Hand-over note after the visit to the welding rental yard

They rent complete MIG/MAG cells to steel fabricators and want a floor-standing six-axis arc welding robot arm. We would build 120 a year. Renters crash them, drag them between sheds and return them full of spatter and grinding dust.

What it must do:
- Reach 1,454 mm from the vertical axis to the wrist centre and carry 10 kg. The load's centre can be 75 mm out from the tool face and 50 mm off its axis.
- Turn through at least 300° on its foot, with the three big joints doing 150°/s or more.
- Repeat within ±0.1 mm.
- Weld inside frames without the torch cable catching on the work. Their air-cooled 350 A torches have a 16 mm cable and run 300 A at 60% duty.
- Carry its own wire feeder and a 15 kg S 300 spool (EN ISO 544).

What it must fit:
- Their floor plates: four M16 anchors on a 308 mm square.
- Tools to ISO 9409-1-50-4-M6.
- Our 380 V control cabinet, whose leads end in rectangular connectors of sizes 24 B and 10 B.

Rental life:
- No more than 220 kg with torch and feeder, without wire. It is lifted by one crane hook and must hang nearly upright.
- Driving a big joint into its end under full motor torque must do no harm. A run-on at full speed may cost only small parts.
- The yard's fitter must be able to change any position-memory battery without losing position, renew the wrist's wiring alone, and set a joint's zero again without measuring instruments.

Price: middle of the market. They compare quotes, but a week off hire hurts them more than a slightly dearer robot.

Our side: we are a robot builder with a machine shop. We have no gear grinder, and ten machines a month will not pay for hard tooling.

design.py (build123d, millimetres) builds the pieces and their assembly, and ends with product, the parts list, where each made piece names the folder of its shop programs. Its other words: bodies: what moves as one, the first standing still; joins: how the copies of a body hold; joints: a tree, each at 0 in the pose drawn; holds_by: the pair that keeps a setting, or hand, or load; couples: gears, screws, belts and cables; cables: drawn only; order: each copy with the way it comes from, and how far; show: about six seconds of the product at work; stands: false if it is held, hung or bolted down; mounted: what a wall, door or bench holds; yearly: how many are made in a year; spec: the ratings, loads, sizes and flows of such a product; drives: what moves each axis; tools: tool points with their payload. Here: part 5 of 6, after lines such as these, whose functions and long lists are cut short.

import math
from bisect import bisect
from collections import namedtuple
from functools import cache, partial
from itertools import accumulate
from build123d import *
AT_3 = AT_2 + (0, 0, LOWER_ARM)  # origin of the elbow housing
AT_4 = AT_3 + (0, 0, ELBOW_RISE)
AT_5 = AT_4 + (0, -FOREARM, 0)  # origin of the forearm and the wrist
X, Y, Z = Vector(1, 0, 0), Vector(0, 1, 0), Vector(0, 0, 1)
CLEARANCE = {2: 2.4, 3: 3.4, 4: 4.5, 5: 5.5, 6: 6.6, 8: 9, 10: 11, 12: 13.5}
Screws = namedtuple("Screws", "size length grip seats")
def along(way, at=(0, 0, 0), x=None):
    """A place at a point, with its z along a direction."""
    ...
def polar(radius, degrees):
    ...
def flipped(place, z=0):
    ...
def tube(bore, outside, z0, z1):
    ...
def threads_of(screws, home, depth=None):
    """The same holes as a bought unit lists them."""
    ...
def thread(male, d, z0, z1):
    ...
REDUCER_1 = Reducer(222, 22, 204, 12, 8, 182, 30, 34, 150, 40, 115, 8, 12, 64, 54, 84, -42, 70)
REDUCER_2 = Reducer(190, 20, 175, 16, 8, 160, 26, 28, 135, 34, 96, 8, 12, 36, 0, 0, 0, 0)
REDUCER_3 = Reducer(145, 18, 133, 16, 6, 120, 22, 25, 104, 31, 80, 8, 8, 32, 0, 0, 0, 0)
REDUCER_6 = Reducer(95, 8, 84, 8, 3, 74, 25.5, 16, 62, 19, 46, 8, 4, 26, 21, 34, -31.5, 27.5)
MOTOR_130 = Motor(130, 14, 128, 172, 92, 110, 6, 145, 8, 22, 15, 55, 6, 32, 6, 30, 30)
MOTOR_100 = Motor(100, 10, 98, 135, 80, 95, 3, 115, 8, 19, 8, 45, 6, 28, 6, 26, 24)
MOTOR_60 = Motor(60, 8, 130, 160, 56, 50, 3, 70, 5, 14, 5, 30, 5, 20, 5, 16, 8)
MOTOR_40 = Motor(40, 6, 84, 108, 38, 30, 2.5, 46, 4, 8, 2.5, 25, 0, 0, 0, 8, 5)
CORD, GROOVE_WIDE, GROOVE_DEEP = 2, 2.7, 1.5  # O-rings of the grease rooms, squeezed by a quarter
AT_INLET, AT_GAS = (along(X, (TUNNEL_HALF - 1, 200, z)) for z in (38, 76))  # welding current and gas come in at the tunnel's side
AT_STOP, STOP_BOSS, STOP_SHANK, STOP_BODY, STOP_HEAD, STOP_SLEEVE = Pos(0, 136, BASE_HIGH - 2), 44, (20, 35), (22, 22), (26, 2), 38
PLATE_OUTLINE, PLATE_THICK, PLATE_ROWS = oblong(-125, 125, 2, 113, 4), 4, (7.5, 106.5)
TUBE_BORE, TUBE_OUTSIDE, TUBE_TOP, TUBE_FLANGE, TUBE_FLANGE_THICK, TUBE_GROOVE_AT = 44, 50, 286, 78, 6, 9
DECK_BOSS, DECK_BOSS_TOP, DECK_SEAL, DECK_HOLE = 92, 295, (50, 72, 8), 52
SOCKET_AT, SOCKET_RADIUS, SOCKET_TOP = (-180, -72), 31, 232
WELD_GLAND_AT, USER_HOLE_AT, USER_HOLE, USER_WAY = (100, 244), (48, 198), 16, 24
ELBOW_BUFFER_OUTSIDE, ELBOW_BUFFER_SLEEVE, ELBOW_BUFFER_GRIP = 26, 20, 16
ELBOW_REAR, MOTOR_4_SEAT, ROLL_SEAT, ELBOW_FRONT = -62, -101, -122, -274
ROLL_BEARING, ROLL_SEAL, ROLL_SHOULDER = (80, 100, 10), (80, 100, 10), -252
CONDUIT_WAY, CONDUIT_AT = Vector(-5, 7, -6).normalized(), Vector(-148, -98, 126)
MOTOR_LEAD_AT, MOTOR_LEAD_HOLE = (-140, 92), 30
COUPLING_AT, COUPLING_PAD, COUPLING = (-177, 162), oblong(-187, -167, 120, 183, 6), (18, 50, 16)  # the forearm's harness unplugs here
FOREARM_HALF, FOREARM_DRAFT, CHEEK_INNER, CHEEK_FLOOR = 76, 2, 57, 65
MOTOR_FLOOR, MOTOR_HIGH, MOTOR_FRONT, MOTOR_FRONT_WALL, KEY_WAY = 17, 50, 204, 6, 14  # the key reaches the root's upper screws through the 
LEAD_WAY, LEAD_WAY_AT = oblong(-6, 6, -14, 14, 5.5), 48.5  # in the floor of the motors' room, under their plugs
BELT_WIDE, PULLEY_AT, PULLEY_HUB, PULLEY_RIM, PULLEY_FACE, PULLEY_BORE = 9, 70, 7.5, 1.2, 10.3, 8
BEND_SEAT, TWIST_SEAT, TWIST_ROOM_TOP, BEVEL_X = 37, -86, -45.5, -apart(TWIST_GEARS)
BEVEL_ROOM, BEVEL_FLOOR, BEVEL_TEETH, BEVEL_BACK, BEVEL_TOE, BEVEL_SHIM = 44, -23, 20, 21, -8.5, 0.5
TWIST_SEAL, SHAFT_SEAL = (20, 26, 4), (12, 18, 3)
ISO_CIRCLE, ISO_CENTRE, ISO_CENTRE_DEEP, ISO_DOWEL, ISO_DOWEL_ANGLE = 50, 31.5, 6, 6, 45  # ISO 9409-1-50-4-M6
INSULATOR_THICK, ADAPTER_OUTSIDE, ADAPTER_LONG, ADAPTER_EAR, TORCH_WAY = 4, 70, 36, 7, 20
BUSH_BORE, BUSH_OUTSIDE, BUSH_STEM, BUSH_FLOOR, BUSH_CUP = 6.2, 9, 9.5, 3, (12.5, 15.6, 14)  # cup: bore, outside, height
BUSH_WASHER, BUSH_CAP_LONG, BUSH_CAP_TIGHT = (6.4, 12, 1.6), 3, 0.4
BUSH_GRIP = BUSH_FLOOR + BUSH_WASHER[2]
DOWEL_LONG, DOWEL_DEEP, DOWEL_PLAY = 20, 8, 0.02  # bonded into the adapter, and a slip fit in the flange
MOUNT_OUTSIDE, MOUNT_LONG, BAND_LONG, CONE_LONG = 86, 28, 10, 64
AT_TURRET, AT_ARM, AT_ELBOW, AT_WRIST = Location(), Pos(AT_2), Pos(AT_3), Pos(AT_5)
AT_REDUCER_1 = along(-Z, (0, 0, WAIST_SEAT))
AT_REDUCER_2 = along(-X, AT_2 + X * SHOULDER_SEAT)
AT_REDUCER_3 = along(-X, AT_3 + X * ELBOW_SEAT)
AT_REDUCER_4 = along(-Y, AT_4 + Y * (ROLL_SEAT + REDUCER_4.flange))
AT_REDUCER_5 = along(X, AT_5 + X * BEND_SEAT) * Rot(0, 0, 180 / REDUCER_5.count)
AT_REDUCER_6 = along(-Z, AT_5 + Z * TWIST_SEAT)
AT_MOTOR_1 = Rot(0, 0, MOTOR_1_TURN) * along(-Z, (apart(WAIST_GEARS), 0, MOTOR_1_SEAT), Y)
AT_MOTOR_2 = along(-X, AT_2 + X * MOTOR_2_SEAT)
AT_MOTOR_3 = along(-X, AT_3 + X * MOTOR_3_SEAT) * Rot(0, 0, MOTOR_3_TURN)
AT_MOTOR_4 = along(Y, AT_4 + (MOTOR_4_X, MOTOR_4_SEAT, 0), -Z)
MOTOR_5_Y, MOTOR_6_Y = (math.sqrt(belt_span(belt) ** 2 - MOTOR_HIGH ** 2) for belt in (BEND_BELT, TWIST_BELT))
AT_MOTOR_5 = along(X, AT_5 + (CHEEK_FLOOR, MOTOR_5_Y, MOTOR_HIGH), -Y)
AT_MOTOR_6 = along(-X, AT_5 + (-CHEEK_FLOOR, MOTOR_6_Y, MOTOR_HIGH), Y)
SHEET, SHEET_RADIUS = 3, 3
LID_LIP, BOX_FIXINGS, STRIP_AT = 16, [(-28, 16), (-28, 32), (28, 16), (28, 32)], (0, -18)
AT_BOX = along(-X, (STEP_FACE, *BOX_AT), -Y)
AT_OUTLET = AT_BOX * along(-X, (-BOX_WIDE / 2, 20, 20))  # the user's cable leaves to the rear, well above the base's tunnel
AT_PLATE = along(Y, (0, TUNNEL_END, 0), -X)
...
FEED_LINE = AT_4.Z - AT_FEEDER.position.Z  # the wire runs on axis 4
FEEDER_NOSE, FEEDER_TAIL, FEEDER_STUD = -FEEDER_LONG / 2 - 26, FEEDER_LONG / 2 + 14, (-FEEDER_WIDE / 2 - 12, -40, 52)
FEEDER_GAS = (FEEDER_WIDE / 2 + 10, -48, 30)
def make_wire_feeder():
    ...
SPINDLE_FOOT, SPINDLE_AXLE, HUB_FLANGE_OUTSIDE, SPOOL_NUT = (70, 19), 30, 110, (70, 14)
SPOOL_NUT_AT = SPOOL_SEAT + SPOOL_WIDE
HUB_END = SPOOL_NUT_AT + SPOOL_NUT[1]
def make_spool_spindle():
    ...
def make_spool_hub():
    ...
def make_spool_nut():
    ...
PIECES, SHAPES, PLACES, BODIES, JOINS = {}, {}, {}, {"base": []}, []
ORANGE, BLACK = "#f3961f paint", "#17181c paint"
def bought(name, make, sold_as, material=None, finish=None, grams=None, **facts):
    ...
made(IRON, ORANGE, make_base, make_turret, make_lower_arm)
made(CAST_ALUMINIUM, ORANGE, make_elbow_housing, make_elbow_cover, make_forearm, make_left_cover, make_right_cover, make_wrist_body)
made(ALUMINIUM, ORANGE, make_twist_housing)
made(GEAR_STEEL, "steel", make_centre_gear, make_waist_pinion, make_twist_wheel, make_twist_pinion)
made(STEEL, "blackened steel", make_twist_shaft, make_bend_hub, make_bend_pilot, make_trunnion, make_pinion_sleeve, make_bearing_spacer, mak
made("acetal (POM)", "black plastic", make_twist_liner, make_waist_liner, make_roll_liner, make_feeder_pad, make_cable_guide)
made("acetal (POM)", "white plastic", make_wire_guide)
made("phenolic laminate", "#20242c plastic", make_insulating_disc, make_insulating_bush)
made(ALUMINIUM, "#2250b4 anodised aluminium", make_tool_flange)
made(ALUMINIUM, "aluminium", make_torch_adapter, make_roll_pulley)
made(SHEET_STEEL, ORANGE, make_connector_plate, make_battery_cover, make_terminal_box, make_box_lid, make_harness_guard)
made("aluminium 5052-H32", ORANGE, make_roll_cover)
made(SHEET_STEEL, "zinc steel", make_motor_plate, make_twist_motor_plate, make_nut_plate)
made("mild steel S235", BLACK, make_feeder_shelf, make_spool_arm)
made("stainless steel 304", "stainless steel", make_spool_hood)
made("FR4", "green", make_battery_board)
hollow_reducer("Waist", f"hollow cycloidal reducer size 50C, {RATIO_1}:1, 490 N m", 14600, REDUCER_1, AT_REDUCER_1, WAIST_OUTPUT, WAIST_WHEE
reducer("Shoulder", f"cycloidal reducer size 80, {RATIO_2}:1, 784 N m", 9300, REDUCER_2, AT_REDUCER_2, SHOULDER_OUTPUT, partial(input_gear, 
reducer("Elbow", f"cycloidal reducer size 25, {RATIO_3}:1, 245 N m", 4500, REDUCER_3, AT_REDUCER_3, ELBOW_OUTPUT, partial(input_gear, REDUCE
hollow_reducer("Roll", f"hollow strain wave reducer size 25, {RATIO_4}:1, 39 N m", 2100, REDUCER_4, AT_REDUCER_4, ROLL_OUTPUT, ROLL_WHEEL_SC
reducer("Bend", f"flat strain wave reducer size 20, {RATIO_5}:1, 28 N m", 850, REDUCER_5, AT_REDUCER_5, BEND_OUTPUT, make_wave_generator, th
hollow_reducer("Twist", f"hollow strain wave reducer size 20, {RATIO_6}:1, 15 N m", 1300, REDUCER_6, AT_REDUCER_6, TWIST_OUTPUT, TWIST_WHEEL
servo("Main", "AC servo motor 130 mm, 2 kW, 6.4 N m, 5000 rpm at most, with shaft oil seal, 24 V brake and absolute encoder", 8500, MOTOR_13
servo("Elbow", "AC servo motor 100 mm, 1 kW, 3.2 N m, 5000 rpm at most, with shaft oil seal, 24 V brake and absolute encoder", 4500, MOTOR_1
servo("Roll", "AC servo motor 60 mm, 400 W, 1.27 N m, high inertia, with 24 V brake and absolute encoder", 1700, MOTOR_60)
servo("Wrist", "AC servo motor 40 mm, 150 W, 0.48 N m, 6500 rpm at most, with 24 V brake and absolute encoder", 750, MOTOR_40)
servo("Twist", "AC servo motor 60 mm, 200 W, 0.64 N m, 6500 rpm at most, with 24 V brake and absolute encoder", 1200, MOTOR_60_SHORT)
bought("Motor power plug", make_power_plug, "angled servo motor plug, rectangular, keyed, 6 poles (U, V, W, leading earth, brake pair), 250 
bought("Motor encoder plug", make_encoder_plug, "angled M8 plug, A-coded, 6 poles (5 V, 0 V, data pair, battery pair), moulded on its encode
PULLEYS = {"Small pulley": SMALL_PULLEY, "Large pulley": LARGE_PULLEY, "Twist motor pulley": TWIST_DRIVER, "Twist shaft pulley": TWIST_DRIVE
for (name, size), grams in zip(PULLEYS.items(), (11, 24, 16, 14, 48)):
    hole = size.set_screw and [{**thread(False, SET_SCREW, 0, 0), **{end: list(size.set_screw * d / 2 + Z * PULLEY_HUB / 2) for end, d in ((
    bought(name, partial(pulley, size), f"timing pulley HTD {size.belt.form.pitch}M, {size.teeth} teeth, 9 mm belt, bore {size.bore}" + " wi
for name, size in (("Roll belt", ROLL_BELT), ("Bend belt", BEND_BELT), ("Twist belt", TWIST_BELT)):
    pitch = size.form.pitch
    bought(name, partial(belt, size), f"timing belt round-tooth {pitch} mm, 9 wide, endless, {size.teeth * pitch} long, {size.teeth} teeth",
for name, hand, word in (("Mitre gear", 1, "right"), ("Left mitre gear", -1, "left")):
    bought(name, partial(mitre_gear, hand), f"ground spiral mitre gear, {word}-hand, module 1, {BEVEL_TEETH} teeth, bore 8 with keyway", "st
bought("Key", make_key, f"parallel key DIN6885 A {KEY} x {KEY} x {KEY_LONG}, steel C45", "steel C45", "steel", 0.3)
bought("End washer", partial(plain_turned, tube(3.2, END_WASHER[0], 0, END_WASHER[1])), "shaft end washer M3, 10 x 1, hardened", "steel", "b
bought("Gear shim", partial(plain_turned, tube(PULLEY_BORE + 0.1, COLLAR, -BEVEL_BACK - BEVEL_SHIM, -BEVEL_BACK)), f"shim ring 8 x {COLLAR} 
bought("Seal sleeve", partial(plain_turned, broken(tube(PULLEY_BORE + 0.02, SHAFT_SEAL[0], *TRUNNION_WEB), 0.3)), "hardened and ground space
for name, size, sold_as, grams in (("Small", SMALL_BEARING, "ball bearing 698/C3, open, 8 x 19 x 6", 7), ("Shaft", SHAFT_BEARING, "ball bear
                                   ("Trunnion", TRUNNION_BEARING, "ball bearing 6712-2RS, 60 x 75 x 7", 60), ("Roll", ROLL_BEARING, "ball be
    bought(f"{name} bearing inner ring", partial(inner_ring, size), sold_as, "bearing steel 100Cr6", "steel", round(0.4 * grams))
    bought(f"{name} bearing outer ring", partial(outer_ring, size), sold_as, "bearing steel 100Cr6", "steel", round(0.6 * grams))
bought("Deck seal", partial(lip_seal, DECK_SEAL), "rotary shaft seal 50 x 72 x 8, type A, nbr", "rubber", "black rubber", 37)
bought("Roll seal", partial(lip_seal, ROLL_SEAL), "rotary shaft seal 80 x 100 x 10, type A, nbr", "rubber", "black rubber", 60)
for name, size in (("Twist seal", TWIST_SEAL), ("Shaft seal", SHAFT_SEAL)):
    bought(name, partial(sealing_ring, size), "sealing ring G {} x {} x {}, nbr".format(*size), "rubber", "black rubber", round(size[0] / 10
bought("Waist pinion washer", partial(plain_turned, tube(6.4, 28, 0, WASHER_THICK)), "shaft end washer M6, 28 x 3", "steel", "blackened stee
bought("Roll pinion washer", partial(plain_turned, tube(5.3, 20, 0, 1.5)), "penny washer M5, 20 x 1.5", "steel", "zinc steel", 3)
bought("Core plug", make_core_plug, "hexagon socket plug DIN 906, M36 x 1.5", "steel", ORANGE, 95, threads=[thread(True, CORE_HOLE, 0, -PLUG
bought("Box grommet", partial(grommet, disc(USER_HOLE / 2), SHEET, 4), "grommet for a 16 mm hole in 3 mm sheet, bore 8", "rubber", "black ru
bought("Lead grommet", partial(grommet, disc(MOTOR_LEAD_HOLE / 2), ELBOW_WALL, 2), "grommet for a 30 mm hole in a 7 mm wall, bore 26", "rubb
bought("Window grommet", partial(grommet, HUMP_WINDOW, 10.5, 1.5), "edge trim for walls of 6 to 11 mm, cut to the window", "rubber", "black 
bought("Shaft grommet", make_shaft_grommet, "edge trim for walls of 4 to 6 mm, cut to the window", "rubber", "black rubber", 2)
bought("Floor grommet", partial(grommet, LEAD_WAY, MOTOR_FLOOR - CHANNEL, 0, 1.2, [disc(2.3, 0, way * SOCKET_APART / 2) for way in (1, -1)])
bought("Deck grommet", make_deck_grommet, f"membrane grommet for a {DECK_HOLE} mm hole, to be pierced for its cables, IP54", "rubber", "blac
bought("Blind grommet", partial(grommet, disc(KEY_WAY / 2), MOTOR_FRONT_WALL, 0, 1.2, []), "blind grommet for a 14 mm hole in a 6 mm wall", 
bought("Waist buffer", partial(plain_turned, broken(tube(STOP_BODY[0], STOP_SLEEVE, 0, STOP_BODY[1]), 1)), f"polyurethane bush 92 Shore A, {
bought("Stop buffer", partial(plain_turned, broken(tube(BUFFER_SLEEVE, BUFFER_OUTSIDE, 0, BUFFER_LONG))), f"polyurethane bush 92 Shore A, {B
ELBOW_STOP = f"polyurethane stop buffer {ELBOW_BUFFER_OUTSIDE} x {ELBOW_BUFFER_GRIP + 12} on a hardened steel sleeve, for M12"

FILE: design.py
bought("Elbow stop sleeve", partial(plain_turned, tube(CLEARANCE[12], ELBOW_BUFFER_SLEEVE, -ELBOW_BUFFER_GRIP, 0)), ELBOW_STOP, "steel", "blackened steel", 21)
bought("Elbow stop buffer", make_elbow_tyre, ELBOW_STOP, "TPU", "#e8801a plastic", 8)
bought("Zero pin", partial(dowel, ZERO_PIN, ZERO_PIN_LONG), f"ISO2338 {ZERO_PIN}x{ZERO_PIN_LONG}", finish="blackened steel")
bought("Roll dowel", partial(diamond_pin, ROLL_DOWEL, ROLL_DOWEL_LONG, ROLL_DOWEL_HEAD, ROLL_DOWEL_LONG - ROLL_OUTPUT.grip),
       f"diamond locating pin, head {ROLL_DOWEL_HEAD}, press shank {ROLL_DOWEL}, {ROLL_DOWEL_LONG} long, hardened steel", "steel", "steel", 1.2)
bought("Flange dowel", partial(dowel, ISO_DOWEL - DOWEL_PLAY, DOWEL_LONG), f"insulating zirconia dowel pin {ISO_DOWEL} x {DOWEL_LONG}", "ceramic", "white plastic", 3)
bought("Bush washer", partial(plain_turned, tube(*BUSH_WASHER[:2], 0, BUSH_WASHER[2])), "ISO7089 M6", finish="zinc steel")
bought("Bush cap", make_bush_cap, f"silicone blanking plug for a {BUSH_CUP[0]} mm hole, 250 deg C", "silicone", "black rubber", 0.8)
EARTH_LUG = "crimp ring terminal M4, blue, 1.5-2.5 mm2"
bought("Earth lug", make_ring_terminal_terminal, EARTH_LUG, "copper, tinned", "tin", 0.74)
bought("Earth lug sleeve", make_ring_terminal_sleeve, EARTH_LUG, "pvc", "blue plastic", 0.09)
bought("Lock washer", partial(plain_turned, tube(*LOCK_WASHER[:2], 0, LOCK_WASHER[2])), "serrated contact washer M4, 4.3 x 8, 1.2 over its teeth", "spring steel", "zinc steel", 0.25)
bought("Board standoff", partial(plain_turned, tube(3, POST_HOLE, 0, PLATE_THICK + BOARD_LIFT)), f"STANDOFF M3x{PLATE_THICK + BOARD_LIFT}")
bought("Conduit fitting", partial(fitting, FITTING_THREAD, 42, FITTING_LONG, 26, CONDUIT + 0.4), "conduit fitting M32 x 1.5 for 28.5 mm corrugated conduit", "PA6", "black plastic", 30, threads=[thread(True, FITTING_THREAD, 0, -FITTING_SCREWED)])
bought("Cable gland", partial(fitting, GLAND_THREAD, 24, 24, 14, WELD_CABLE + 0.4), "cable gland M20 x 1.5, cable 9 to 14 mm, nickel-plated brass", "brass", "nickel", 34, threads=[thread(True, GLAND_THREAD, 0, -FITTING_SCREWED)])
bought("Gas union", partial(fitting, GAS_THREAD, 17, 16, 4, GAS_HOSE + 0.1), "push-in union M14 x 1 for 6 mm hose at both ends", "brass", "nickel", 16, threads=[thread(True, GAS_THREAD, 0, -FITTING_SCREWED)])
bought("Chafe flap", make_chafe_flap, "leather chafe flap, buttoned on the conduit", "leather", "#5d6268 leather", 28)
bought("Conduit saddle", partial(saddle, CONDUIT, SADDLE_HIGH, SADDLE_HALF, SADDLE_SCREWS.grip, 20, 5), "split clamp for 28.5 mm corrugated conduit", "steel", "blackened steel", 60)
bought("Cable clip", partial(saddle, WELD_CABLE, 7, CLIP_HALF, CLIP_SCREWS.grip, 12, 3), "split clamp for 13 mm cable", "steel", "zinc steel", 10)
bought("Lead clip", partial(saddle, LEAD_BUNDLE, 7, CLIP_HALF, CLIP_SCREWS.grip, 12, 3), "cushioned split clamp for an 11 mm bundle", "steel", "zinc steel", 9)
bought("Shaft clip", make_shaft_clip, "cushioned P-clip DIN 3016 for an 11 mm bundle, 12 wide, M4", "steel", "zinc steel", 5)
bought("Harness coupling", make_harness_coupling, "in-line connector, plug and socket, keyed and latched: 12 poles of 250 V 6 A with leading earths, and 12 screened signal poles", "PA6", "black plastic", 22)
bought("Power connector", partial(base_connector, POWER_CONNECTOR), "rectangular bulkhead connector size 24 B with levers, keyed, 500 V, 12 contacts of 40 A, 24 of 16 A and earth", "aluminium", "#8b8f92 paint", 330)
bought("Signal connector", partial(base_connector, SIGNAL_CONNECTOR), "rectangular bulkhead connector size 10 B with levers, keyed, 250 V, 42 contacts of 10 A and earth", "aluminium", "#8b8f92 paint", 170)
bought("Battery pack", make_battery_pack, "encoder battery pack 3.6 V, 2 lithium AA cells in a holder", "ABS", "black plastic", 55)
bought("Terminal strip", make_terminal_strip, "screw terminal bar for user signals, 8 ways, with two fixing ears", "PA6", "grey plastic", 24)
bought("Collision mount", make_collision_mount, "magnetic torch collision mount with 24 V break contact", "aluminium", "#14201c plastic", 420, threads=[thread(False, TORCH_THREAD, MOUNT_LONG, MOUNT_LONG - TORCH_THREAD_LONG - 3)])
TORCH = "air-cooled robot MIG torch 350 A, 22 degree neck, with a rotary cable connection"
bought("Torch ring", make_torch_ring, TORCH, "aluminium", "aluminium", 130, threads=[thread(True, TORCH_THREAD, 0, -TORCH_THREAD_LONG)])
bought("Torch lock screw", partial(cap_screw, TORCH_LOCK.size, TORCH_LOCK.length), TORCH, "steel", "blackened steel", 3)
bought("Torch body", make_torch_body, TORCH, "copper", "#141a19 plastic", 520)
bought("Gas nozzle", make_gas_nozzle, TORCH, "copper", "chrome", 85)
bought("Contact tip", make_contact_tip, TORCH, "copper", "copper", 25)
bought("Wire feeder", make_wire_feeder, "four-roll wire feeder 24 V 80 W with encoder and gas valve", "aluminium", BLACK, 3800)
SPOOL_HOLDER = "insulating spool hub for 15 kg S 300 wire spools, with adjustable friction brake, driving pin and hand nut"
bought("Spool spindle", make_spool_spindle, SPOOL_HOLDER, "PA6-GF30", "black plastic", 260, threads=threads_of(SPINDLE_SCREWS, AT_SPINDLE))
bought("Spool hub", make_spool_hub, SPOOL_HOLDER, "PA6-GF30", "black plastic", 220, threads=[thread(True, SPOOL_HUB, HUB_END, SPOOL_NUT_AT - 6)])
bought("Spool nut", make_spool_nut, "hand nut M50 x 3 of the spool hub", "PA6-GF30", "black plastic", 30, threads=[thread(False, SPOOL_HUB, 0, SPOOL_NUT[1])])


# ---------------------------------------------------------------- where each copy sits, and the order of assembly
def fit(name, body, *places, pressed_in=None, glued_in=None):
    """Notes copies of a piece on a body, and gives their names."""
    first = len(PLACES.setdefault(name, []))
    PLACES[name] += places
    names = [f"{name}-{k + 1}" for k in range(first, len(PLACES[name]))]
    BODIES.setdefault(body, []).extend(names)
    JOINS.extend([copy, holder, how] for copy in names for holder, how in ((pressed_in, "press"), (glued_in, "glue")) if holder)
    return names


def put(names, way=None, travel=250, **words):
    return {"put": names, **({"from": list(way), "travel": travel} if way else {}), **words}


def up(place):
    return Plane(place).z_dir


def screwed(screws, body, travel=250, finish=None):
    size = f"M{screws.size}x{screws.length}"
    if screws.grip:
        name = bought(f"Screw {size}", partial(cap_screw, screws.size, screws.length), f"ISO4762 {size}", finish="blackened steel")
    else:
        name = bought(f"Set screw {size}", partial(set_screw, screws.size, screws.length), f"ISO4026 {size}", finish="blackened steel")
    return put(fit(name, body, *screws.seats), up(screws.seats[0]), travel)


def built(name, steps, way, travel=250, **words):
    """A group that is built aside and then put in."""
    return [{"group": name, "steps": steps}, put(["@" + name], way, travel, **words)]


def ring(bore, cord, body, place, travel=80):
    name = bought(f"O-ring {bore:g}x{cord:g}", partial(o_ring, bore, cord), f"ORING {bore:g}x{cord:g}")
    return put(fit(name, body, place), up(place), travel)


def reducer_parts(joint, place, case, output, turning, turned_to=None):
    return fit(f"{joint} reducer case", case, place) + fit(f"{joint} reducer output", output, place) + fit(f"{joint} reducer input", turning, turned_to or place)


def sealed_reducer(joint, unit, place, case, output, turning):
    return [put(reducer_parts(joint, place, case, output, turning)), ring(unit.body - 2 * GROOVE_DEEP, CORD, case, flipped(place, GROOVE_AT)),
            ring(face_ring(unit), CORD, output, place * Pos(0, 0, unit.face - GROOVE_DEEP + CORD / 2))]


def motor_parts(size, place, body, turning, turned_to=None):
    return [copy for part in ("stator", "brake", "encoder") for copy in fit(f"{size} motor {part}", body, place)] + fit(f"{size} motor rotor", turning, turned_to or place)


def sealed_motor(size, motor, place, body, turning, turned_to=None):
    return [put(motor_parts(size, place, body, turning, turned_to)), ring(motor.pilot, MOTOR_CORD, body, place * Pos(0, 0, MOTOR_CORD / 2 - MOTOR_GROOVE[1]))]


def bearing(name, place, housing, held_in, shaft, held_on):
    return fit(f"{name} bearing outer ring", housing, place, pressed_in=held_in) + fit(f"{name} bearing inner ring", shaft, place, pressed_in=held_on)


def shoulder_stop(name, place):
    sleeve = fit("Stop sleeve", "turret", place)
    return built(name, [put(sleeve), put(fit("Stop buffer", "turret", place, glued_in=sleeve[0]), up(place), 30)], up(place), 60)


def insulated(screws, body, travel):
    """Bushes, washers, screws and caps."""
    way, feet = up(screws.seats[0]), [place * Pos(0, 0, -BUSH_GRIP) for place in screws.seats]
    bushes = fit("Insulating bush", body, *feet)
    caps = [cap for foot, bush in zip(feet, bushes) for cap in fit("Bush cap", body, foot * Pos(0, 0, BUSH_CUP[2]), pressed_in=bush)]
    return [put(bushes, way, travel), put(fit("Bush washer", body, *[foot * Pos(0, 0, BUSH_FLOOR) for foot in feet]), way, travel), screwed(screws, body, travel), put(caps, way, travel)]


def earthed(place, screws):
    on_washer = place * Pos(0, 0, LOCK_WASHER[2])
    return [put(fit("Lock washer", "base", place), up(place), 30), put(fit("Earth lug", "base", on_washer) + fit("Earth lug sleeve", "base", on_washer), up(place), 30), screwed(screws, "base", 30)]


def pulley_on(name, place, body):
    """With its set screw on the shaft's flat, or beside its key."""
    size = PULLEYS[name]
    top = size.bore / 2 - (0.01 if size.key else FLAT) + SET_SCREW_LONG
    return [put(fit(name, body, place), up(place), 40), screwed(Screws(SET_SCREW, SET_SCREW_LONG, 0, [place * along(size.set_screw, Z * PULLEY_HUB / 2) * Pos(0, 0, top)]), body, 20)]


def keyed(place, z, body):
    return put(fit("Key", body, place * key_seat(z)), path=[list(up(place * key_seat(z)) * 3), list(up(place) * 70)])


def mitre_on(name, place, screw, body):
    return [keyed(place, BEVEL_KEY_AT, body), put(fit(name, body, place), up(place), 40), put(fit("End washer", body, place * Pos(0, 0, BEVEL_TOE)), up(place), 20), screwed(screw, body, 20)]


AT_WRIST_MOTORS = {"bend": AT_MOTOR_5 * Rot(0, 0, 90), "twist": AT_MOTOR_6 * Rot(0, 0, 90)}  # their plugs point down


def wrist_motor(joint, size, plate, place, screws, plate_screws, pulley_name):
    motor = AT_WRIST_MOTORS[joint]
    steps = [put(motor_parts(size, motor, "forearm", f"{joint} rotor")), put(fit(plate, "forearm", place), up(place), 40), screwed(screws, "forearm", 130),
             *pulley_on(pulley_name, motor * Pos(0, 0, PULLEY_AT - CHEEK_FLOOR), f"{joint} rotor")]
    power, signal = (motor * mouth for mouth in sockets_of(MOTOR_40))
    return [*built(f"{joint} motor", steps, up(place)), screwed(plate_screws, "forearm"), put(fit("Motor encoder plug", "forearm", signal), -up(place), 60),
            put(fit("Motor power plug", "forearm", power), -up(place), 60), screwed(power_screws(power), "forearm", 60)]


def belt_on(name, way, motor_y):
    return put(fit(name, "forearm", along(X * way, AT_5 + X * way * (PULLEY_AT + BELT_AT), Vector(0, motor_y, MOTOR_HIGH))), X * way, 60)


AT_HUMP_WINDOW = side(-62).location
TURRET_STEPS = [
    put(fit("Turret", "turret", AT_TURRET)),
    put(fit("Window grommet", "turret", AT_HUMP_WINDOW), X, 30),
    put(fit("Deck seal", "turret", AT_DECK * Pos(0, 0, -DECK_SEAL[2]), pressed_in="Turret-1"), -Z),
    *built("waist reducer", [*sealed_reducer("Waist", REDUCER_1, AT_REDUCER_1, "turret", "base", "waist input"), put(fit("Centre gear", "waist input", AT_WAIST_WHEEL), Z, 60), screwed(WAIST_WHEEL_SCREWS, "waist input", 60)], -Z),
    screwed(WAIST_CASE, "turret"),
    *built("waist motor", [*sealed_motor("Main", MOTOR_130, AT_MOTOR_1, "turret", "waist rotor", AT_ROTOR_1), put(fit("Waist pinion", "waist rotor", AT_WAIST_PINION), -Z, 60),
                           put(fit("Waist pinion washer", "waist rotor", AT_ROTOR_1 * Pos(0, 0, MOTOR_130.shaft_long + 1)), -Z, 30), screwed(END_SCREW_1, "waist rotor", 40)], Z, 350),
    screwed(MOTOR_1_SCREWS, "turret", 300),
    screwed(WAIST_PLUGS, "turret", 300),
    screwed(LIFT_PLUGS, "turret"),
    put(fit("Zero pin", "turret", AT_ZERO_PIN, pressed_in="Turret-1"), Z, 60),
]
AT_PLUGS = spread(AT_PLATE, [plug.at for plug in CONNECTORS], PLATE_THICK)

BATTERY_STEPS = [
    put(fit("Battery cover", "base", AT_BATTERY_COVER)),
    put(fit("Board standoff", "base", *spread(AT_BOARD, corners(*BOARD_PITCH), -BOARD_LIFT - PLATE_THICK), pressed_in="Battery cover-1"), Y, 30),
    put(fit("Battery board", "base", AT_BOARD), -Y, 30), screwed(BOARD_SCREWS, "base", 30),
    put(fit("Battery pack", "base", AT_BATTERY), -Y, 40), screwed(BATTERY_SCREWS, "base", 40),
]
PLATE_STEPS = [
    put(fit("Connector plate", "base", AT_PLATE)),
    put(fit("Power connector", "base", AT_PLUGS[0]) + fit("Signal connector", "base", AT_PLUGS[1]), Y, 50), screwed(PLUG_SCREWS, "base", 50),
    *earthed(AT_LUGS[0], PLATE_EARTH),
]
ARM_STEPS = [
    put(fit("Lower arm", "lower arm", AT_ARM)),
    put(fit("Core plug", "lower arm", *[AT_ARM * p * Pos(0, 0, PLUG_AT) for p in AT_CORE_HOLES]), X, 60),
    *[put(fit("Elbow stop sleeve", "lower arm", place) + fit("Elbow stop buffer", "lower arm", place), up(place), 60) for place in ELBOW_BUFFERS.seats], screwed(ELBOW_BUFFERS, "lower arm", 60),
]
ROLL_BELT_AT = MOTOR_4_SEAT + MOTOR_60.shoulder + ROLL_DRIVER.hub[1] + PULLEY_WIDE / 2
ELBOW_STEPS = [
    put(fit("Elbow housing", "elbow", AT_ELBOW)),
    *built("elbow reducer", sealed_reducer("Elbow", REDUCER_3, AT_REDUCER_3, "elbow", "lower arm", "elbow rotor"), -X),
    screwed(ELBOW_CASE, "elbow"),
    *built("elbow motor", sealed_motor("Elbow", MOTOR_100, AT_MOTOR_3, "elbow", "elbow rotor", AT_ROTOR_3), X),
    screwed(MOTOR_3_SCREWS, "elbow"), screwed(END_SCREW_3, "elbow rotor"), screwed(ELBOW_PLUG, "elbow"),
    put(reducer_parts("Roll", AT_REDUCER_4, "elbow", "forearm", "roll input"), Y), screwed(ROLL_CASE, "elbow"),
    put(fit("Roll pulley", "roll input", AT_ROLL_WHEEL), Y), screwed(ROLL_WHEEL_SCREWS, "roll input"),
    put(motor_parts("Roll", AT_MOTOR_4, "elbow", "roll rotor"), -Y), put(fit("Nut plate", "elbow", AT_NUT_PLATE), Y), screwed(MOTOR_4_SCREWS, "elbow"),
    put(fit("Roll motor pulley", "roll rotor", AT_ROLL_PINION), Y),
    put(fit("Roll pinion washer", "roll rotor", AT_MOTOR_4 * Pos(0, 0, MOTOR_60.shaft_long + 0.5)), Y), screwed(END_SCREW_4, "roll rotor"),
    put(fit("Roll belt", "elbow", along(Y, AT_4 + Y * ROLL_BELT_AT)), Y, 60),
    put(fit("Roll cover", "elbow", AT_ROLL_COVER), Y), screwed(ROLL_COVER_SCREWS, "elbow"), screwed(EYE_PLUG, "elbow"),
    put(fit("Roll liner", "elbow", AT_SHELF), Y), screwed(LINER_SCREWS, "elbow"),
    put(bearing("Roll", along(-Y, AT_4 + Y * ROLL_SHOULDER), "elbow", "Elbow housing-1", "forearm", "Roll shaft-1"), -Y),
    put(fit("Roll seal", "elbow", along(Y, AT_4 + Y * ELBOW_FRONT), pressed_in="Elbow housing-1"), -Y),
]
AT_PINION_BEARINGS = [AT_TWIST_PINION * Pos(0, 0, z) for z in (TWIST_ROOM_TOP, SLEEVE_WEB[1])]
PINION_STEPS = [
    put(fit("Pinion sleeve", "wrist", AT_TWIST_PINION)),
    put(bearing("Small", AT_PINION_BEARINGS[0], "wrist", "Pinion sleeve-1", "twist pinion", "Twist pinion-1"), -Z, 30),
    put(fit("Twist pinion", "twist pinion", AT_TWIST_PINION), -Z, 60), put(fit("Bearing spacer", "twist pinion", AT_TWIST_PINION), Z, 50),
    put(bearing("Small", AT_PINION_BEARINGS[1], "wrist", "Pinion sleeve-1", "twist pinion", "Twist pinion-1"), Z, 40),
    *mitre_on("Mitre gear", AT_TWIST_PINION, PINION_END_SCREW, "twist pinion"),
]
WRIST_STEPS = [
    put(fit("Wrist body", "wrist", AT_WRIST)),
    put(fit("Twist seal", "wrist", AT_WRIST * AT_TWIST_SEAL * Pos(0, 0, -TWIST_SEAL[2]), pressed_in="Wrist body-1"), -Z, 80),
    *built("twist pinion", PINION_STEPS, -Z, 100), screwed(CARTRIDGE_SCREW, "wrist", 30),
    *built("twist drive", [put(fit("Twist housing", "wrist", AT_WRIST)), put(reducer_parts("Twist", AT_REDUCER_6, "wrist", "flange", "twist input", AT_TWIST_INPUT), -Z, 60), screwed(TWIST_CASE, "wrist", 60),
                           put(fit("Twist wheel", "twist input", AT_TWIST_WHEEL), Z, 40), screwed(TWIST_WHEEL_SCREWS, "twist input", 40)], -Z, 80),
    screwed(RING_SCREWS, "wrist", 80),
    put(reducer_parts("Bend", AT_REDUCER_5, "wrist", "forearm", "bend input"), X, 80), screwed(BEND_CASE, "wrist", 80),
    ring(face_ring(REDUCER_6), CORD, "flange", AT_REDUCER_6 * Pos(0, 0, REDUCER_6.face - GROOVE_DEEP + CORD / 2)),
    put(fit("Twist liner", "flange", AT_FLANGE), -Z, 100), put(fit("Tool flange", "flange", AT_FLANGE), -Z, 60), screwed(TWIST_OUTPUT, "flange", 60),
    *[screwed(WRIST_PLUGS._replace(seats=[place]), "wrist", 30) for place in WRIST_PLUGS.seats], screwed(BEND_VENT, "wrist", 30),
    put(fit("Cable guide", "wrist", AT_CABLE_GUIDE), Z, 120), screwed(CABLE_GUIDE_SCREWS, "wrist", 120),
]
TRUNNION_STEPS = [
    put(fit("Trunnion", "wrist", AT_TRUNNION)),
    put(bearing("Trunnion", flipped(AT_TRUNNION, TRUNNION_SHOULDER), "forearm", "Forearm-1", "wrist", "Trunnion-1"), X, 30),
    put(fit("Shaft seal", "wrist", flipped(AT_TRUNNION, TRUNNION_WEB[1] - 1), pressed_in="Trunnion-1"), -X, 30),
    put(bearing("Shaft", AT_TWIST_SHAFT * Pos(0, 0, OUTER_BEARING_AT), "wrist", "Trunnion-1", "twist shaft", "Twist shaft-1"), -X, 30),
    *built("twist shaft", [put(fit("Twist shaft", "twist shaft", AT_TWIST_SHAFT)), keyed(AT_TWIST_SHAFT, PULLEY_KEY_AT, "twist shaft"),
                           put(fit("Twist shaft pulley", "twist shaft", flipped(AT_TWIST_SHAFT, OUTER_BEARING_AT)), X, 60)], -X, 60),
    put(fit("Seal sleeve", "twist shaft", AT_TRUNNION), X, 40),
    put(bearing("Shaft", AT_TWIST_SHAFT * Pos(0, 0, INNER_BEARING_AT), "wrist", "Trunnion-1", "twist shaft", "Twist shaft-1"), X, 40),
    put(fit("Gear shim", "twist shaft", AT_TWIST_SHAFT), X, 30),
    *mitre_on("Left mitre gear", AT_TWIST_SHAFT, SHAFT_END_SCREW, "twist shaft"),
]
AT_STRIP, AT_UPPER_FITTING = AT_BOX * Pos(*STRIP_AT, SHEET), AT_BULGE * CONDUIT_SEAT
AT_LEAD_WAYS = [Pos(AT_5 + (-way * LEAD_WAY_AT, y, MOTOR_FLOOR)) for way, y in ((1, MOTOR_5_Y), (-1, MOTOR_6_Y))]
ORDER = [
    put(fit("Base", "base", Location())),
    *built("waist stop", [put(fit("Waist stop", "base", AT_STOP, pressed_in="Base-1")), put(fit("Waist buffer", "base", AT_STOP), -Z, 80)], Z, 60), screwed(DRAIN_PLUG, "base", 40),
    *built("turret", TURRET_STEPS, Z), screwed(WAIST_OUTPUT, "base"),
    *built("cable tube", [put(fit("Cable tube", "base", AT_TUBE)), ring(TUBE_OUTSIDE - 2 * GROOVE_DEEP, CORD, "base", AT_TUBE * Pos(0, 0, TUBE_GROOVE_AT), 150)], -Z, 320), screwed(TUBE_SCREWS, "base"),
    put(fit("Waist liner", "base", Pos(0, 0, TUBE_TOP), pressed_in="Cable tube-1"), Z, 400),
    put(fit("Deck grommet", "turret", AT_DECK_GROMMET, pressed_in="Turret-1"), Z, 400),
    *earthed(AT_LUGS[1], BASE_EARTH),
    put(fit("Cable gland", "base", AT_INLET) + fit("Gas union", "base", AT_GAS), X, 50),
    *built("connector plate", PLATE_STEPS, Y), screwed(PLATE_SCREWS, "base"),
    *built("battery cover", BATTERY_STEPS, Y), screwed(BATTERY_COVER_SCREWS, "base"),
    *built("shoulder reducer", sealed_reducer("Shoulder", REDUCER_2, AT_REDUCER_2, "turret", "lower arm", "shoulder rotor"), -X), screwed(SHOULDER_CASE, "turret"),
    *built("shoulder motor", sealed_motor("Main", MOTOR_130, AT_MOTOR_2, "turret", "shoulder rotor"), X), screwed(MOTOR_2_SCREWS, "turret"),
    screwed(END_SCREW_2, "shoulder rotor"), screwed(SHOULDER_PLUG, "turret"),
    *shoulder_stop("rear stop", AT_BUFFERS[0]), *shoulder_stop("front stop", AT_BUFFERS[1]), screwed(SHOULDER_BUFFERS, "turret", 60),
    *built("lower arm", ARM_STEPS, -X), screwed(SHOULDER_OUTPUT, "lower arm"),
    *built("elbow", ELBOW_STEPS, X), screwed(ELBOW_OUTPUT, "lower arm"), screwed(HUB_PLUGS, "lower arm"),
    *built("roll shaft", [put(fit("Roll shaft", "forearm", AT_ROLL_SHAFT)), put(fit("Shaft grommet", "forearm", AT_ROLL_SHAFT), up(AT_ROLL_SHAFT * ROLL_WINDOW_FLOOR.location), 30),
                          put(fit("Roll dowel", "forearm", AT_ROLL_DOWEL * Pos(0, 0, ROLL_OUTPUT.grip - ROLL_DOWEL_LONG), pressed_in="Roll shaft-1"), Y, 20)], -Y),
    screwed(ROLL_OUTPUT, "forearm", 180),
    *built("forearm", [put(fit("Forearm", "forearm", AT_WRIST)), put(fit("Floor grommet", "forearm", *AT_LEAD_WAYS), -Z, 20)], -Y), screwed(ROOT_SCREWS, "forearm", 60),
    put(fit("Blind grommet", "forearm", *[AT_WRIST * place for place in AT_KEY_WAYS]), -Y, 20),
    *built("wrist", WRIST_STEPS, -Y), put(fit("Bend pilot", "forearm", AT_BEND_PILOT), X, 40),
    *built("trunnion", TRUNNION_STEPS, -X, 80, lead=110, at=list(AT_5)),  # the spiral teeth turn into mesh
    screwed(BEND_OUTPUT, "forearm"), screwed(TRUNNION_SCREWS, "wrist"),
    put(fit("Bend hub", "bend input", AT_BEND_HUB), X), screwed(BEND_HUB_SCREWS, "bend input"),
    *pulley_on("Large pulley", AT_BEND_HUB * Pos(0, 0, HUB_SHOULDER), "bend input"),
    *wrist_motor("bend", "Wrist", "Motor plate", AT_MOTOR_5, MOTOR_5_SCREWS, PLATE_5_SCREWS, "Small pulley"),
    *wrist_motor("twist", "Twist", "Twist motor plate", AT_MOTOR_6, MOTOR_6_SCREWS, PLATE_6_SCREWS, "Twist motor pulley"),
    belt_on("Bend belt", 1, MOTOR_5_Y), belt_on("Twist belt", -1, MOTOR_6_Y),
    put(fit("Left cover", "forearm", AT_COVERS[1]), X), screwed(COVER_SCREWS[1], "forearm"),
    put(fit("Right cover", "forearm", AT_COVERS[-1]), -X), screwed(COVER_SCREWS[-1], "forearm"),
    # harness
    put(fit("Lead grommet", "elbow", AT_ELBOW * AT_MOTOR_LEADS), X, 30),
    put(fit("Shaft clip", "forearm", AT_SHAFT_CLIP), path=[[-1.5, 0, 0], [0, 10, 0], [-100, 0, 0]]), screwed(SHAFT_CLIP_SCREW, "forearm", 100),
    put(fit("Harness coupling", "elbow", AT_COUPLING), -X, 40), screwed(COUPLING_SCREWS, "elbow", 40),
    put(fit("Lead clip", "elbow", AT_LEAD_CLIP), -X, 40), screwed(LEAD_CLIP_SCREWS, "elbow", 40),
    *built("elbow cover", [put(fit("Elbow cover", "elbow", AT_BULGE)), put(fit("Conduit fitting", "elbow", AT_UPPER_FITTING), CONDUIT_WAY, 40)], -X), screwed(BULGE_SCREWS, "elbow"),
    put(fit("Conduit fitting", "turret", AT_SOCKET), Z, 100),
    put(fit("Cable gland", "turret", AT_WELD_GLAND), -X, 60),
    *built("terminal box", [put(fit("Terminal box", "turret", AT_BOX)), put(fit("Box grommet", "turret", AT_USER_HOLE * Pos(0, 0, SHEET)), -X, 70),
                            put(fit("Box grommet", "turret", AT_OUTLET), Y, 20)], -X, 60), screwed(BOX_SCREWS, "turret", 80),
    put(fit("Terminal strip", "turret", AT_STRIP), -X, 80), screwed(STRIP_SCREWS, "turret", 80),
    put(fit("Box lid", "turret", AT_LID), -X, 60), *[screwed(screws, "turret", 30) for screws in LID_SCREWS],
    put(fit("Harness guard", "lower arm", AT_GUARD), -X, 60), screwed(GUARD_SCREWS, "lower arm", 80),
    put(fit("Conduit saddle", "lower arm", *AT_SADDLES), -X, 60), screwed(SADDLE_SCREWS, "lower arm", 80),
    put(fit("Cable clip", "lower arm", AT_CLIP), -X, 40), screwed(CLIP_SCREWS, "lower arm", 40),
    put(fit("Chafe flap", "elbow", AT_FLAP), in_place="tied"),  # it is buttoned round the conduit and goes where that goes
    # welding gear
    put(fit("Feeder shelf", "elbow", AT_SHELF), Y), screwed(SHELF_SCREWS, "elbow"),
    put(fit("Feeder pad", "elbow", AT_FEEDER_PAD), Z), put(fit("Wire feeder", "elbow", AT_FEEDER), Z), *insulated(FEEDER_SCREWS, "elbow", 250),
    put(fit("Spool arm", "turret", AT_SPOOL_ARM), X), screwed(SPOOL_ARM_SCREWS, "turret"),
    put(fit("Spool spindle", "turret", AT_SPINDLE) + fit("Spool hub", "spool", AT_SPINDLE), X), screwed(SPINDLE_SCREWS, "turret", 40),
    put(fit("Spool nut", "spool", AT_SPINDLE * Pos(0, 0, SPOOL_NUT_AT)), X, 40),
    put(fit("Spool hood", "turret", AT_HOOD), X), screwed(HOOD_SCREWS, "turret", 60),
    put(fit("Wire guide", "turret", AT_GUIDE), Z, 60), screwed(GUIDE_SCREWS, "turret", 120),
    put(fit("Insulating disc", "flange", AT_FLANGE), -Z, 40),
    *built("torch adapter", [put(fit("Torch adapter", "flange", AT_ADAPTER)), put(fit("Flange dowel", "flange", AT_DOWEL * Pos(0, 0, INSULATOR_THICK + DOWEL_DEEP - DOWEL_LONG), glued_in="Torch adapter-1"), Z, 30)], -Z, 40),
    *insulated(ADAPTER_SCREWS, "flange", 60),
    put(fit("Collision mount", "flange", AT_MOUNT), -Z, 40), screwed(MOUNT_SCREWS, "flange", 60),
    put([*fit("Torch ring", "flange", AT_TORCH), *fit("Torch lock screw", "flange", *TORCH_LOCK.seats), *fit("Torch body", "flange", AT_TORCH), *fit("Gas nozzle", "flange", AT_TORCH * AT_NOZZLE), *fit("Contact tip", "flange", AT_TORCH * AT_NOZZLE)], -Z, 40),
]

def copies(name):
    shape = SHAPES[name]()
    return [place * shape for place in PLACES[name]]


# ---------------------------------------------------------------- cables
RUBBER, BLUE_HOSE, EARTH_WIRE = "black rubber", "#1691c8 plastic", "#9ab82c plastic"
BEND_RADII = 3.3  # in cable diameters


def on(body, *points):
    """Points of a hanging cable, each with its direction where a hole or socket sets it."""
    return [(body, Vector(p[0]), Vector(p[1])) if len(tuple(p)) == 2 else (body, Vector(p), None) for p in points]


def led(body, d, *corners):
    """A cable that is laid in straights and bends round these corners."""
    corners = [Vector(c) for c in corners]
    ways = [(b - a).normalized() for a, b in zip(corners, corners[1:])]
    points = [(corners[0], ways[0])]
    for corner, before, after in zip(corners[1:], ways, ways[1:]):
        turn, inward = math.radians(before.get_angle(after)), (after - before * after.dot(before)).normalized()
        start, steps = corner - before * BEND_RADII * d * math.tan(turn / 2), math.ceil(turn / 0.6)
        for a in (turn * k / steps for k in range(steps + 1)):
            points.append((start + (before * math.sin(a) + inward * (1 - math.cos(a))) * BEND_RADII * d, before * math.cos(a) + inward * math.sin(a)))
    points.append((corners[-1], ways[-1]))
    return on(body, *[p for p, q in zip(points, points[1:]) if (q[0] - p[0]).dot(p[1]) > 1], points[-1])


def aimed(points):
    """The same points, each with a direction."""
    for k, (body, at, way) in enumerate(points):
        if way is None:
            before, after = at - points[k - 1][1], points[k + 1][1] - at
            way = before.normalized() * after.length + after.normalized() * before.length
        yield body, at, way.normalized()


def cable(d, finish, *stretches):
    points = aimed([p for stretch in stretches for p in stretch])
    return {"d": d, "finish": finish, "through": [[body, [round(v, 2) for v in at], [round(v, 3) for v in way]] for body, at, way in points]}


def spot(place, z, u=0, v=0):
    return (place * Pos(u, v, z)).position


def plugged(motor, place, k, d):
    """The last two corners of a lead: in front of the power (0) or encoder (1) socket, and at it."""
    mouth = place * sockets_of(motor)[k]
    return spot(mouth, BEND_RADII * d + 4), mouth.position


def beside(middle, first, u, v):
    """One cable of a bundle: u and v from its middle, where u starts along a direction and follows the bends."""
    points = []
    for body, at, way in middle:
        first = (first - way * first.dot(way)).normalized()
        points.append((body, at + first * u + way.cross(first) * v, way))
    return points


# The bundle lies loose in a loop round the base, tied only in the tunnel and on the turret: the waist's 167 degrees twist 0.75 m of it, 220 degrees a metre.
BASE_LOOP = led("base", 16, (-107, 50, 57), (-107, -107, 57), (0, -107, 57), (0, 0, 57), (0, 0, 114))


def through_waist(d, start, slot, *corners):
    """From the connector plate, or round these corners from the tunnel's side, through the loop and up the tube."""
    loop = beside(BASE_LOOP, -X, *slot)
    lead = on("base", (start, -Y)) if isinstance(start, Vector) else led("base", d, *start, loop[0][1] + Y * 40, loop[0][1])[:-1]
    return lead + loop + led("turret", d, (*slot, 266), (*slot, corners[0]), *corners[1:])


def through_deck(z):
    """The diameter of each cable that comes up the tube, and its place and direction at this height."""
    for lead in CABLES:
        for (_, a, from_a), (_, b, to_b) in zip(lead["through"], lead["through"][1:]):
            if a[2] <= z < b[2] and math.hypot(*a[:2]) < DECK_HOLE / 2:
                run, share = Edge.make_spline([a, b], [from_a, to_b]), (z - a[2]) / (b[2] - a[2])
                yield lead["d"], along(run.tangent_at(share), run.position_at(share))


def from_plug(k, u, v):
    return spot(AT_PLUGS[k], -PLUG_BACK, u, v)


def in_conduit(x=0, ahead=0):
    """From the socket on the turret, up the lower arm and in a loop to the elbow; x and ahead give the place beside the conduit's middle."""
    saddles = (spot(AT_SADDLES[0], SADDLE_HIGH, 0, 11), Z), (spot(AT_SADDLES[1], SADDLE_HIGH, 0, -8), Z)
    flap = [(spot(AT_FLAP, 0, u), Plane(AT_FLAP).x_dir) for u in (-FLAP_COLLAR, 0, FLAP_COLLAR)]
    middle = on("turret", (spot(AT_SOCKET, FITTING_LONG), Z), *CONDUIT_BOW) + on("lower arm", *saddles, *CONDUIT_LOOP) + on("elbow", *flap, (spot(AT_UPPER_FITTING, FITTING_LONG), -CONDUIT_WAY))
    return [(body, at + X * x + X.cross(way).normalized() * ahead, way) for body, at, way in aimed(middle)]


AT_BRANCH = flipped(AT_UPPER_FITTING, -FITTING_SCREWED)  # here the looms' sleeves end, and their leads go on unbroken


def loom(d, start, slot, x, ahead, *corners):
    rise = (SOCKET_AT[0] + x, SOCKET_AT[1] - ahead)
    return through_waist(d, start, slot, *corners, (*rise, corners[-1][2]), (*rise, SOCKET_TOP + 10)) + in_conduit(x, ahead)


def branching(stretch):
    body, at, way = stretch[-1]
    return stretch + [(body, at + way * (FITTING_LONG + FITTING_SCREWED), way)]


def out_of_elbow(d, pin, y, z, *corners):
    """From the conduit's end under the elbow cover through the neck and the hole in its far side."""
    hole = AT_3 + (0, MOTOR_LEAD_AT[0] + y, MOTOR_LEAD_AT[1] + z)
    return led("elbow", d, spot(AT_BRANCH, 0, *pin), spot(AT_BRANCH, 18, *pin), hole + (-34, -4, 37), hole + X * 8, hole + X * 48, *corners)


def round_shaft(body, degrees, lane, onward=1, forward=0):
    """A point of the rolling U, with its direction round the roll shaft and along it."""
    frame = Plane(AT_ROLL_SHAFT * Rot(0, 0, degrees) * Pos(LOOP_RADIUS, 0, lane))
    return body, frame.origin, (frame.y_dir * onward + frame.z_dir * forward).normalized()


def on_crown(degrees):
    """The U's end is half an ellipse, from the rear lane (0) to the front one (180)."""
    (cos, sin), half = polar(1, degrees), (LOOP_LANES[1] - LOOP_LANES[0]) / 2
    return round_shaft("elbow" if degrees < 90 else "forearm", LOOP_TURNS_AT + math.degrees(LOOP_CROWN * sin / LOOP_RADIUS), LOOP_LANES[0] + half * (1 - cos), LOOP_CROWN * cos, half * sin)


# The wrist's four leads go from the looms to the coupling. The forearm's own harness goes on from there through the clip, round the U and into the shaft; its braided sleeve is not drawn
COUPLING_WAY = [spot(AT_COUPLING, COUPLING[2] / 2, 0, way * (COUPLING[1] / 2 + lead)) for way, lead in ((1, 22), (1, 0), (-1, 0), (-1, 24))]
TO_COUPLING = led("elbow", 6, spot(AT_BRANCH, 0, -5, -5), spot(AT_BRANCH, 24, -5, -5), *COUPLING_WAY[:2])
CLIP_WAY_4 = [spot(AT_LEAD_CLIP, 7, 0, y - AT_LEAD_CLIP.position.Y) for y in (COUPLING_WAY[3].Y, spot(AT_ROLL_SHAFT, LOOP_LANES[0]).Y)]
OVER_CHAMBER = (AT_ROLL_SHAFT.inverse() * Pos(CLIP_WAY_4[1])).position
LOOP_ENTRY = math.degrees(math.atan2(OVER_CHAMBER.Y, OVER_CHAMBER.X) + math.acos(LOOP_RADIUS / math.hypot(OVER_CHAMBER.X, OVER_CHAMBER.Y)))  # here the fixed leg meets its lane
INTO_SHAFT = [(ROLL_FLAT + P_CLIP_HIGH, 6, 0), (ROLL_FLAT + P_CLIP_HIGH, -32, 0), (-6, -24, 0), (-22, 0, 34), (-21, 2, 56)]  # in the shaft, from the front lane
ROLL_LOOP = [*led("elbow", 6, *COUPLING_WAY[2:], *CLIP_WAY_4, round_shaft("elbow", LOOP_ENTRY, LOOP_LANES[0])[1]),
             *[round_shaft("elbow", LOOP_TURNS_AT - back, LOOP_LANES[0]) for back in (70, 35)], *[on_crown(degrees) for degrees in range(0, 181, 20)],
             *[round_shaft("forearm", LOOP_TURNS_AT - back, LOOP_LANES[1], -1) for back in (30, 60, 90)],
             *led("forearm", 6, *[spot(AT_ROLL_SHAFT, LOOP_LANES[1] + ahead, u, v) for u, v, ahead in INTO_SHAFT])]


def to_wrist_motor(d, u, v, joint, k, *corners):
    """One lead to the coupling, and one from there along the roll shaft and up through the floor of the motors' room."""
    loop, plug = beside(ROLL_LOOP, Z, u, v), AT_WRIST_MOTORS[joint] * sockets_of(MOTOR_40)[k]
    tail, (_, end, way) = spot(plug, PLUG_MIDDLE, PLUG_TAIL[1]), loop[-1]
    return [cable(d, RUBBER, beside(TO_COUPLING, Z, u, v)), cable(d, RUBBER, loop, led("forearm", d, end, end + way * 10, *[AT_5 + corner for corner in corners], tail - Z * 48, tail)[1:])]


CONDUIT_BOW = [(-190, -90, 340), (-220, -180, 500)]
CONDUIT_LOOP = [(-195, -150, 864), (-227, 50, 856), (-225, 94, 843), (-170, 293, 879), (-126, 284, 919)]
WELD_LOOP = [(-260, 75, 205), (-270, 25, 145), (-255, -30, 150), (-228, -65, 205), (-212, -75, 360), (-238, -175, 520)]
WELD_HIGH = [(-244, -100, 839), (-260, 12, 841), (-254, 182, 855), (-252, 189, 876), (-206, 80, 974), (-180, -87, 1093), (-126, -124, 1208)]
WIRE_LOOP = [(250, 295, 860), (160, 190, 1170), (50, 135, 1340), (-65, 165, 1440), (-220, 365, 1495), (-60, 610, 1300), (10, 400, 1268)]
CLIP_WAY = [(spot(AT_CLIP, 7, 0, y), Z) for y in (12, -12)]
TORCH_ARCH = [(0, -625, 1273), (0, -720, 1358), (0, -850, 1332), (0, AT_5.Y, 1250)]
BOARD_PLUGS = [(-18, -8), (16, 8)]
VALVE_LEAD = [(-FEEDER_WIDE / 2, FEEDER_HIGH - 9), (-62, FEEDER_HIGH - 9), (-62, FEEDER_HIGH + 34), (-16, FEEDER_HIGH + 34), (-16, FEEDER_HIGH)]  # from the feeder's side to its gas valve
LUG_AXIS, LUG_END = LOCK_WASHER[2] + RING_TERMINAL_BARREL / 2, RING_TERMINAL_F + RING_TERMINAL_H

# Supply and signals, all from the controller's cabinet (380 V, 3 phases, 4 kVA), whose two-channel stop circuit opens the drives' contactors and drops the brakes:
#   servo drives 1 to 6, 220 V: motors 1 and 2 10 A (30 A peak), motor 3 6 A (18), motor 4 2.8 A (8.4), motor 5 1.2 A (3.6), motor 6 1.6 A (4.8); the drives' 24 V brake outputs, 0.9 A down to 0.3 A.
#     Power connector: motors 1 to 3 on 9 of its 40 A contacts, motors 4 to 6 and six brakes on 21 of its 16 A contacts. The cores are torsion-rated, with thin ETFE walls.
#     10 mm cables to motors 1 and 2 (4 x 1.5 mm2 with a brake pair), and the 12 mm power loom (4 x 1, 12 x 0.5, 8 x 0.25 mm2), which parts into one lead to each of motors 3 to 6.
#     The leads of motors 5 and 6 have six cores (U, V, W, earth, brake pair). They pass the 250 V 6 A coupling under the elbow cover, and end in 6-pole plugs of 250 V 6 A whose earth makes first.
#   encoder inputs 1 to 6, 5 V 0.2 A each, backed by the 3.6 V pack through a fuse and a diode on the battery board.
#     Signal connector, 42 contacts: 24 for the encoders, 10 for the welding gear, 8 for the user. 4 mm cables to encoders 1 and 2, and the 10 mm signal loom, which parts into one lead to each of encoders 3 to 6.
#     Each encoder's lead has six cores (5 V, 0 V, data pair, battery pair); the battery pairs join the board's lead behind the connector.
#     The leads of encoders 5 and 6 pass the 12 signal poles of the same coupling, and end in 6-pole M8 plugs.
#   24 V 5 A: feeder motor, its encoder and gas valve, and the collision mount's break contact (a stop input) - signal loom, feeder lead, control pair of the torch cable; 8 user wires - terminal box.
#   earth: from the power connector a wire each to the plate and the base; turret, elbow housing and forearm through their motors' earth cores and bare seats. The fuses are in the cabinet.
#   welding source, 300 A at 60% duty, 29 V: 50 mm2 cable - feeder - torch cable - contact tip; the return goes from the work to the source.
#     All that is live stands insulated: the torch on disc, capped bushes and dowel, the feeder on its pad and capped bushes, the wire on the plastic hub, in the acetal guide and in its conduit.
#     In axes 4 and 6 the torch cable touches only acetal: the two liners, and the bell mouth on the wrist.
#   shielding gas, 20 l/min: union in the tunnel's side - 6 mm hose in the conduit - feeder's valve - core of the torch cable - nozzle.
#   wire, 1.2 mm: spool - guide - blue conduit - feeder - liner of the torch cable. That cable ends in a 16 mm push-in pin, which is threaded from the feeder through axes 4 and 6 into the torch's rotary socket.
# The welding cable goes on from the base's gland to its source, and ties hold the leads inside the castings; neither is drawn
CABLES = [
    cable(10, RUBBER, through_waist(10, from_plug(0, -14, 8), (7, 12), 330, (-86, 96, 400), *plugged(MOTOR_130, AT_MOTOR_1, 0, 10))),
    cable(4, RUBBER, through_waist(4, from_plug(1, 12, -8), (16, 7), 325, (-10, 14, 370), (-78, 70, 425), (-86, 120, 456), *plugged(MOTOR_130, AT_MOTOR_1, 1, 4))),
    cable(10, RUBBER, through_waist(10, from_plug(0, 14, 0), (13, -2), 335, (65, -44, 403), *plugged(MOTOR_130, AT_MOTOR_2, 0, 10))),
    cable(4, RUBBER, through_waist(4, from_plug(1, 20, 8), (8, -14), 312, (42, -24, 341), (70, -60, 372), *plugged(MOTOR_130, AT_MOTOR_2, 1, 4))),
    cable(12, RUBBER, branching(loom(12, from_plug(0, -28, 0), (0, -1), 0, 5.3, 320, (-90, -1, 320), (-99, -79, 290), (-100, -77, 200)))),
    cable(10, RUBBER, branching(loom(10, from_plug(1, 0, 6), (-1, -13), 0, -6, 309, (-110, -13, 307), (-113, -68, 272), (-113, -66, 200)))),
    cable(GAS_HOSE, RUBBER, loom(GAS_HOSE, (spot(AT_GAS, -FITTING_SCREWED), spot(AT_GAS, -80)), (-13, -9), 8, -1, 303, (-124, -2, 300), (-130, -71, 285), (-130, -71, 209)),
          out_of_elbow(GAS_HOSE, (1, 8), -1, 9, (76, -263, 1193), spot(AT_FEEDER, FEEDER_GAS[2], 82, FEEDER_GAS[1]), spot(AT_FEEDER, FEEDER_GAS[2], *FEEDER_GAS[:2]))),
    cable(3.5, EARTH_WIRE, led("base", 3.5, from_plug(0, -40, -10), from_plug(0, -40, -10) - Y * 26, spot(AT_LUGS[0], 42, 38), spot(AT_LUGS[0], LUG_AXIS, 38), spot(AT_LUGS[0], LUG_AXIS, LUG_END))),
    cable(3.5, EARTH_WIRE, led("base", 3.5, from_plug(0, -46, 12), from_plug(0, -46, 12) - Y * 80, (0, 104, 100), spot(AT_LUGS[1], LUG_AXIS, 42), spot(AT_LUGS[1], LUG_AXIS, LUG_END))),
    cable(6, RUBBER, through_waist(6, from_plug(1, -14, 0), (-15, 2), 306, (-142, 22, 305), (-146, *USER_HOLE_AT), (-198, *USER_HOLE_AT), (-198, USER_HOLE_AT[0], spot(AT_STRIP, 0, 0, 8).Z))),
    *[cable(1.6, colour, led("base", 2, spot(AT_BATTERY, BATTERY[2], u), spot(AT_BATTERY, 36, u), spot(AT_BOARD, 26, BOARD_PLUGS[0][0] + v, BOARD_PLUGS[0][1]), spot(AT_BOARD, 2, BOARD_PLUGS[0][0] + v, BOARD_PLUGS[0][1])))
      for colour, u, v in (("red plastic", -12, -1.25), ("black plastic", 12, 1.25))],
    cable(3, "grey plastic", led("base", 3, spot(AT_BOARD, 2, *BOARD_PLUGS[1]), spot(AT_BOARD, 24, *BOARD_PLUGS[1]), (70, 214, 100), (70, 120, 100), (10, 112, 20), from_plug(1, -24, -10) - Y * 40, from_plug(1, -24, -10))),  # long enough to draw the cover out
    cable(CONDUIT, "#26282c plastic", in_conduit()),
    cable(7, RUBBER, out_of_elbow(7, (7, -4), 4, 3, (125, -290, 1179), *plugged(MOTOR_100, AT_MOTOR_3, 0, 7))),
    cable(4, RUBBER, out_of_elbow(4, (9, 4), 9, -3, (144, -302, 1177), *plugged(MOTOR_100, AT_MOTOR_3, 1, 4))),
    cable(6, RUBBER, out_of_elbow(6, (-7, 4), -9, 3, (105, -349, 1183), *plugged(MOTOR_60, AT_MOTOR_4, 0, 6))),
    cable(4, RUBBER, out_of_elbow(4, (3, -9), -7, -5, (110, -360, 1168), *plugged(MOTOR_60, AT_MOTOR_4, 1, 4))),
    cable(5, RUBBER, out_of_elbow(5, (2, 2), 6, -8, (72, -267, 1167), (72, AT_FEEDER.position.Y, 1170), spot(AT_FEEDER, 17, 72))),
    cable(5, RUBBER, led("elbow", 5, *[spot(AT_FEEDER, z, x, 50) for x, z in VALVE_LEAD])),
    *to_wrist_motor(4.5, 2.3, -2.3, "bend", 0, (18, 327, -25)),
    *to_wrist_motor(4, -2.3, -2.3, "bend", 1, (13, 296, -10)),
    *to_wrist_motor(4.5, 2.3, 2.3, "twist", 0, (25, 310, -22)),
    *to_wrist_motor(4, -2.3, 2.3, "twist", 1, (22, 293, -12)),
    cable(WELD_CABLE, RUBBER, through_waist(WELD_CABLE, (spot(AT_INLET, 24), spot(AT_INLET, -80)), (-6, 11), 320, (-112, 7, 320), (-120, 10, 236), (-122, *WELD_GLAND_AT), spot(AT_WELD_GLAND, 24)), on("turret", *WELD_LOOP),
          on("lower arm", *CLIP_WAY, *WELD_HIGH[:4]), on("elbow", *WELD_HIGH[4:], (spot(AT_FEEDER, FEEDER_STUD[2], *FEEDER_STUD[:2]), X))),
    cable(TORCH_CABLE, RUBBER, on("elbow", (spot(AT_FEEDER, FEED_LINE, 0, FEEDER_NOSE), -Y), (spot(AT_SHELF, -LINER_4[2]), -Y)), led("forearm", TORCH_CABLE, (0, -480, AT_4.Z), *TORCH_ARCH)[:-1],
          on("wrist", (AT_CABLE_GUIDE.position, -Z)), on("flange", (spot(AT_TORCH, BAND_LONG), -Z))),
    cable(WIRE_CONDUIT, BLUE_HOSE, on("turret", (spot(AT_GUIDE, GUIDE_LONG - 30), Z), (spot(AT_GUIDE, GUIDE_LONG), Z), *WIRE_LOOP[:2]), on("elbow", *WIRE_LOOP[2:], (spot(AT_FEEDER, FEED_LINE, 0, FEEDER_TAIL), -Y))),
]


if __name__ == "__main__":
    assembly = Compound(children=[
        *copies("Base"),  # Base
        *copies("Turret"),  # Turret
        *copies("Lower arm"),  # Lower arm
        *copies("Elbow housing"),  # Elbow housing
        *copies("Elbow cover"),  # Elbow cover
        *copies("Forearm"),  # Forearm
        *copies("Left cover"),  # Left cover
        *copies("Right cover"),  # Right cover
        *copies("Wrist body"),  # Wrist body
        *copies("Twist housing"),  # Twist housing
        *copies("Centre gear"),  # Centre gear
        *copies("Waist pinion"),  # Waist pinion
        *copies("Twist wheel"),  # Twist wheel
        *copies("Twist pinion"),  # Twist pinion
        *copies("Twist shaft"),  # Twist shaft
        *copies("Bend hub"),  # Bend hub
        *copies("Bend pilot"),  # Bend pilot
        *copies("Trunnion"),  # Trunnion
        *copies("Pinion sleeve"),  # Pinion sleeve
        *copies("Bearing spacer"),  # Bearing spacer
        *copies("Cable tube"),  # Cable tube
        *copies("Roll shaft"),  # Roll shaft
        *copies("Waist stop"),  # Waist stop
        *copies("Stop sleeve"),  # Stop sleeve
        *copies("Twist liner"),  # Twist liner
        *copies("Waist liner"),  # Waist liner
        *copies("Roll liner"),  # Roll liner
        *copies("Feeder pad"),  # Feeder pad
        *copies("Cable guide"),  # Cable guide
        *copies("Wire guide"),  # Wire guide
        *copies("Insulating disc"),  # Insulating disc
        *copies("Insulating bush"),  # Insulating bush
        *copies("Tool flange"),  # Tool flange
        *copies("Torch adapter"),  # Torch adapter
        *copies("Roll pulley"),  # Roll pulley
        *copies("Connector plate"),  # Connector plate
        *copies("Battery cover"),  # Battery cover
        *copies("Terminal box"),  # Terminal box
        *copies("Box lid"),  # Box lid
        *copies("Harness guard"),  # Harness guard
        *copies("Roll cover"),  # Roll cover
        *copies("Motor plate"),  # Motor plate
        *copies("Twist motor plate"),  # Twist motor plate
        *copies("Nut plate"),  # Nut plate
        *copies("Feeder shelf"),  # Feeder shelf
        *copies("Spool arm"),  # Spool arm
        *copies("Spool hood"),  # Spool hood
        *copies("Battery board"),  # Battery board
        *copies("Waist reducer case"),  # Waist reducer case
        *copies("Waist reducer output"),  # Waist reducer output
        *copies("Waist reducer input"),  # Waist reducer input
        *copies("Shoulder reducer case"),  # Shoulder reducer case
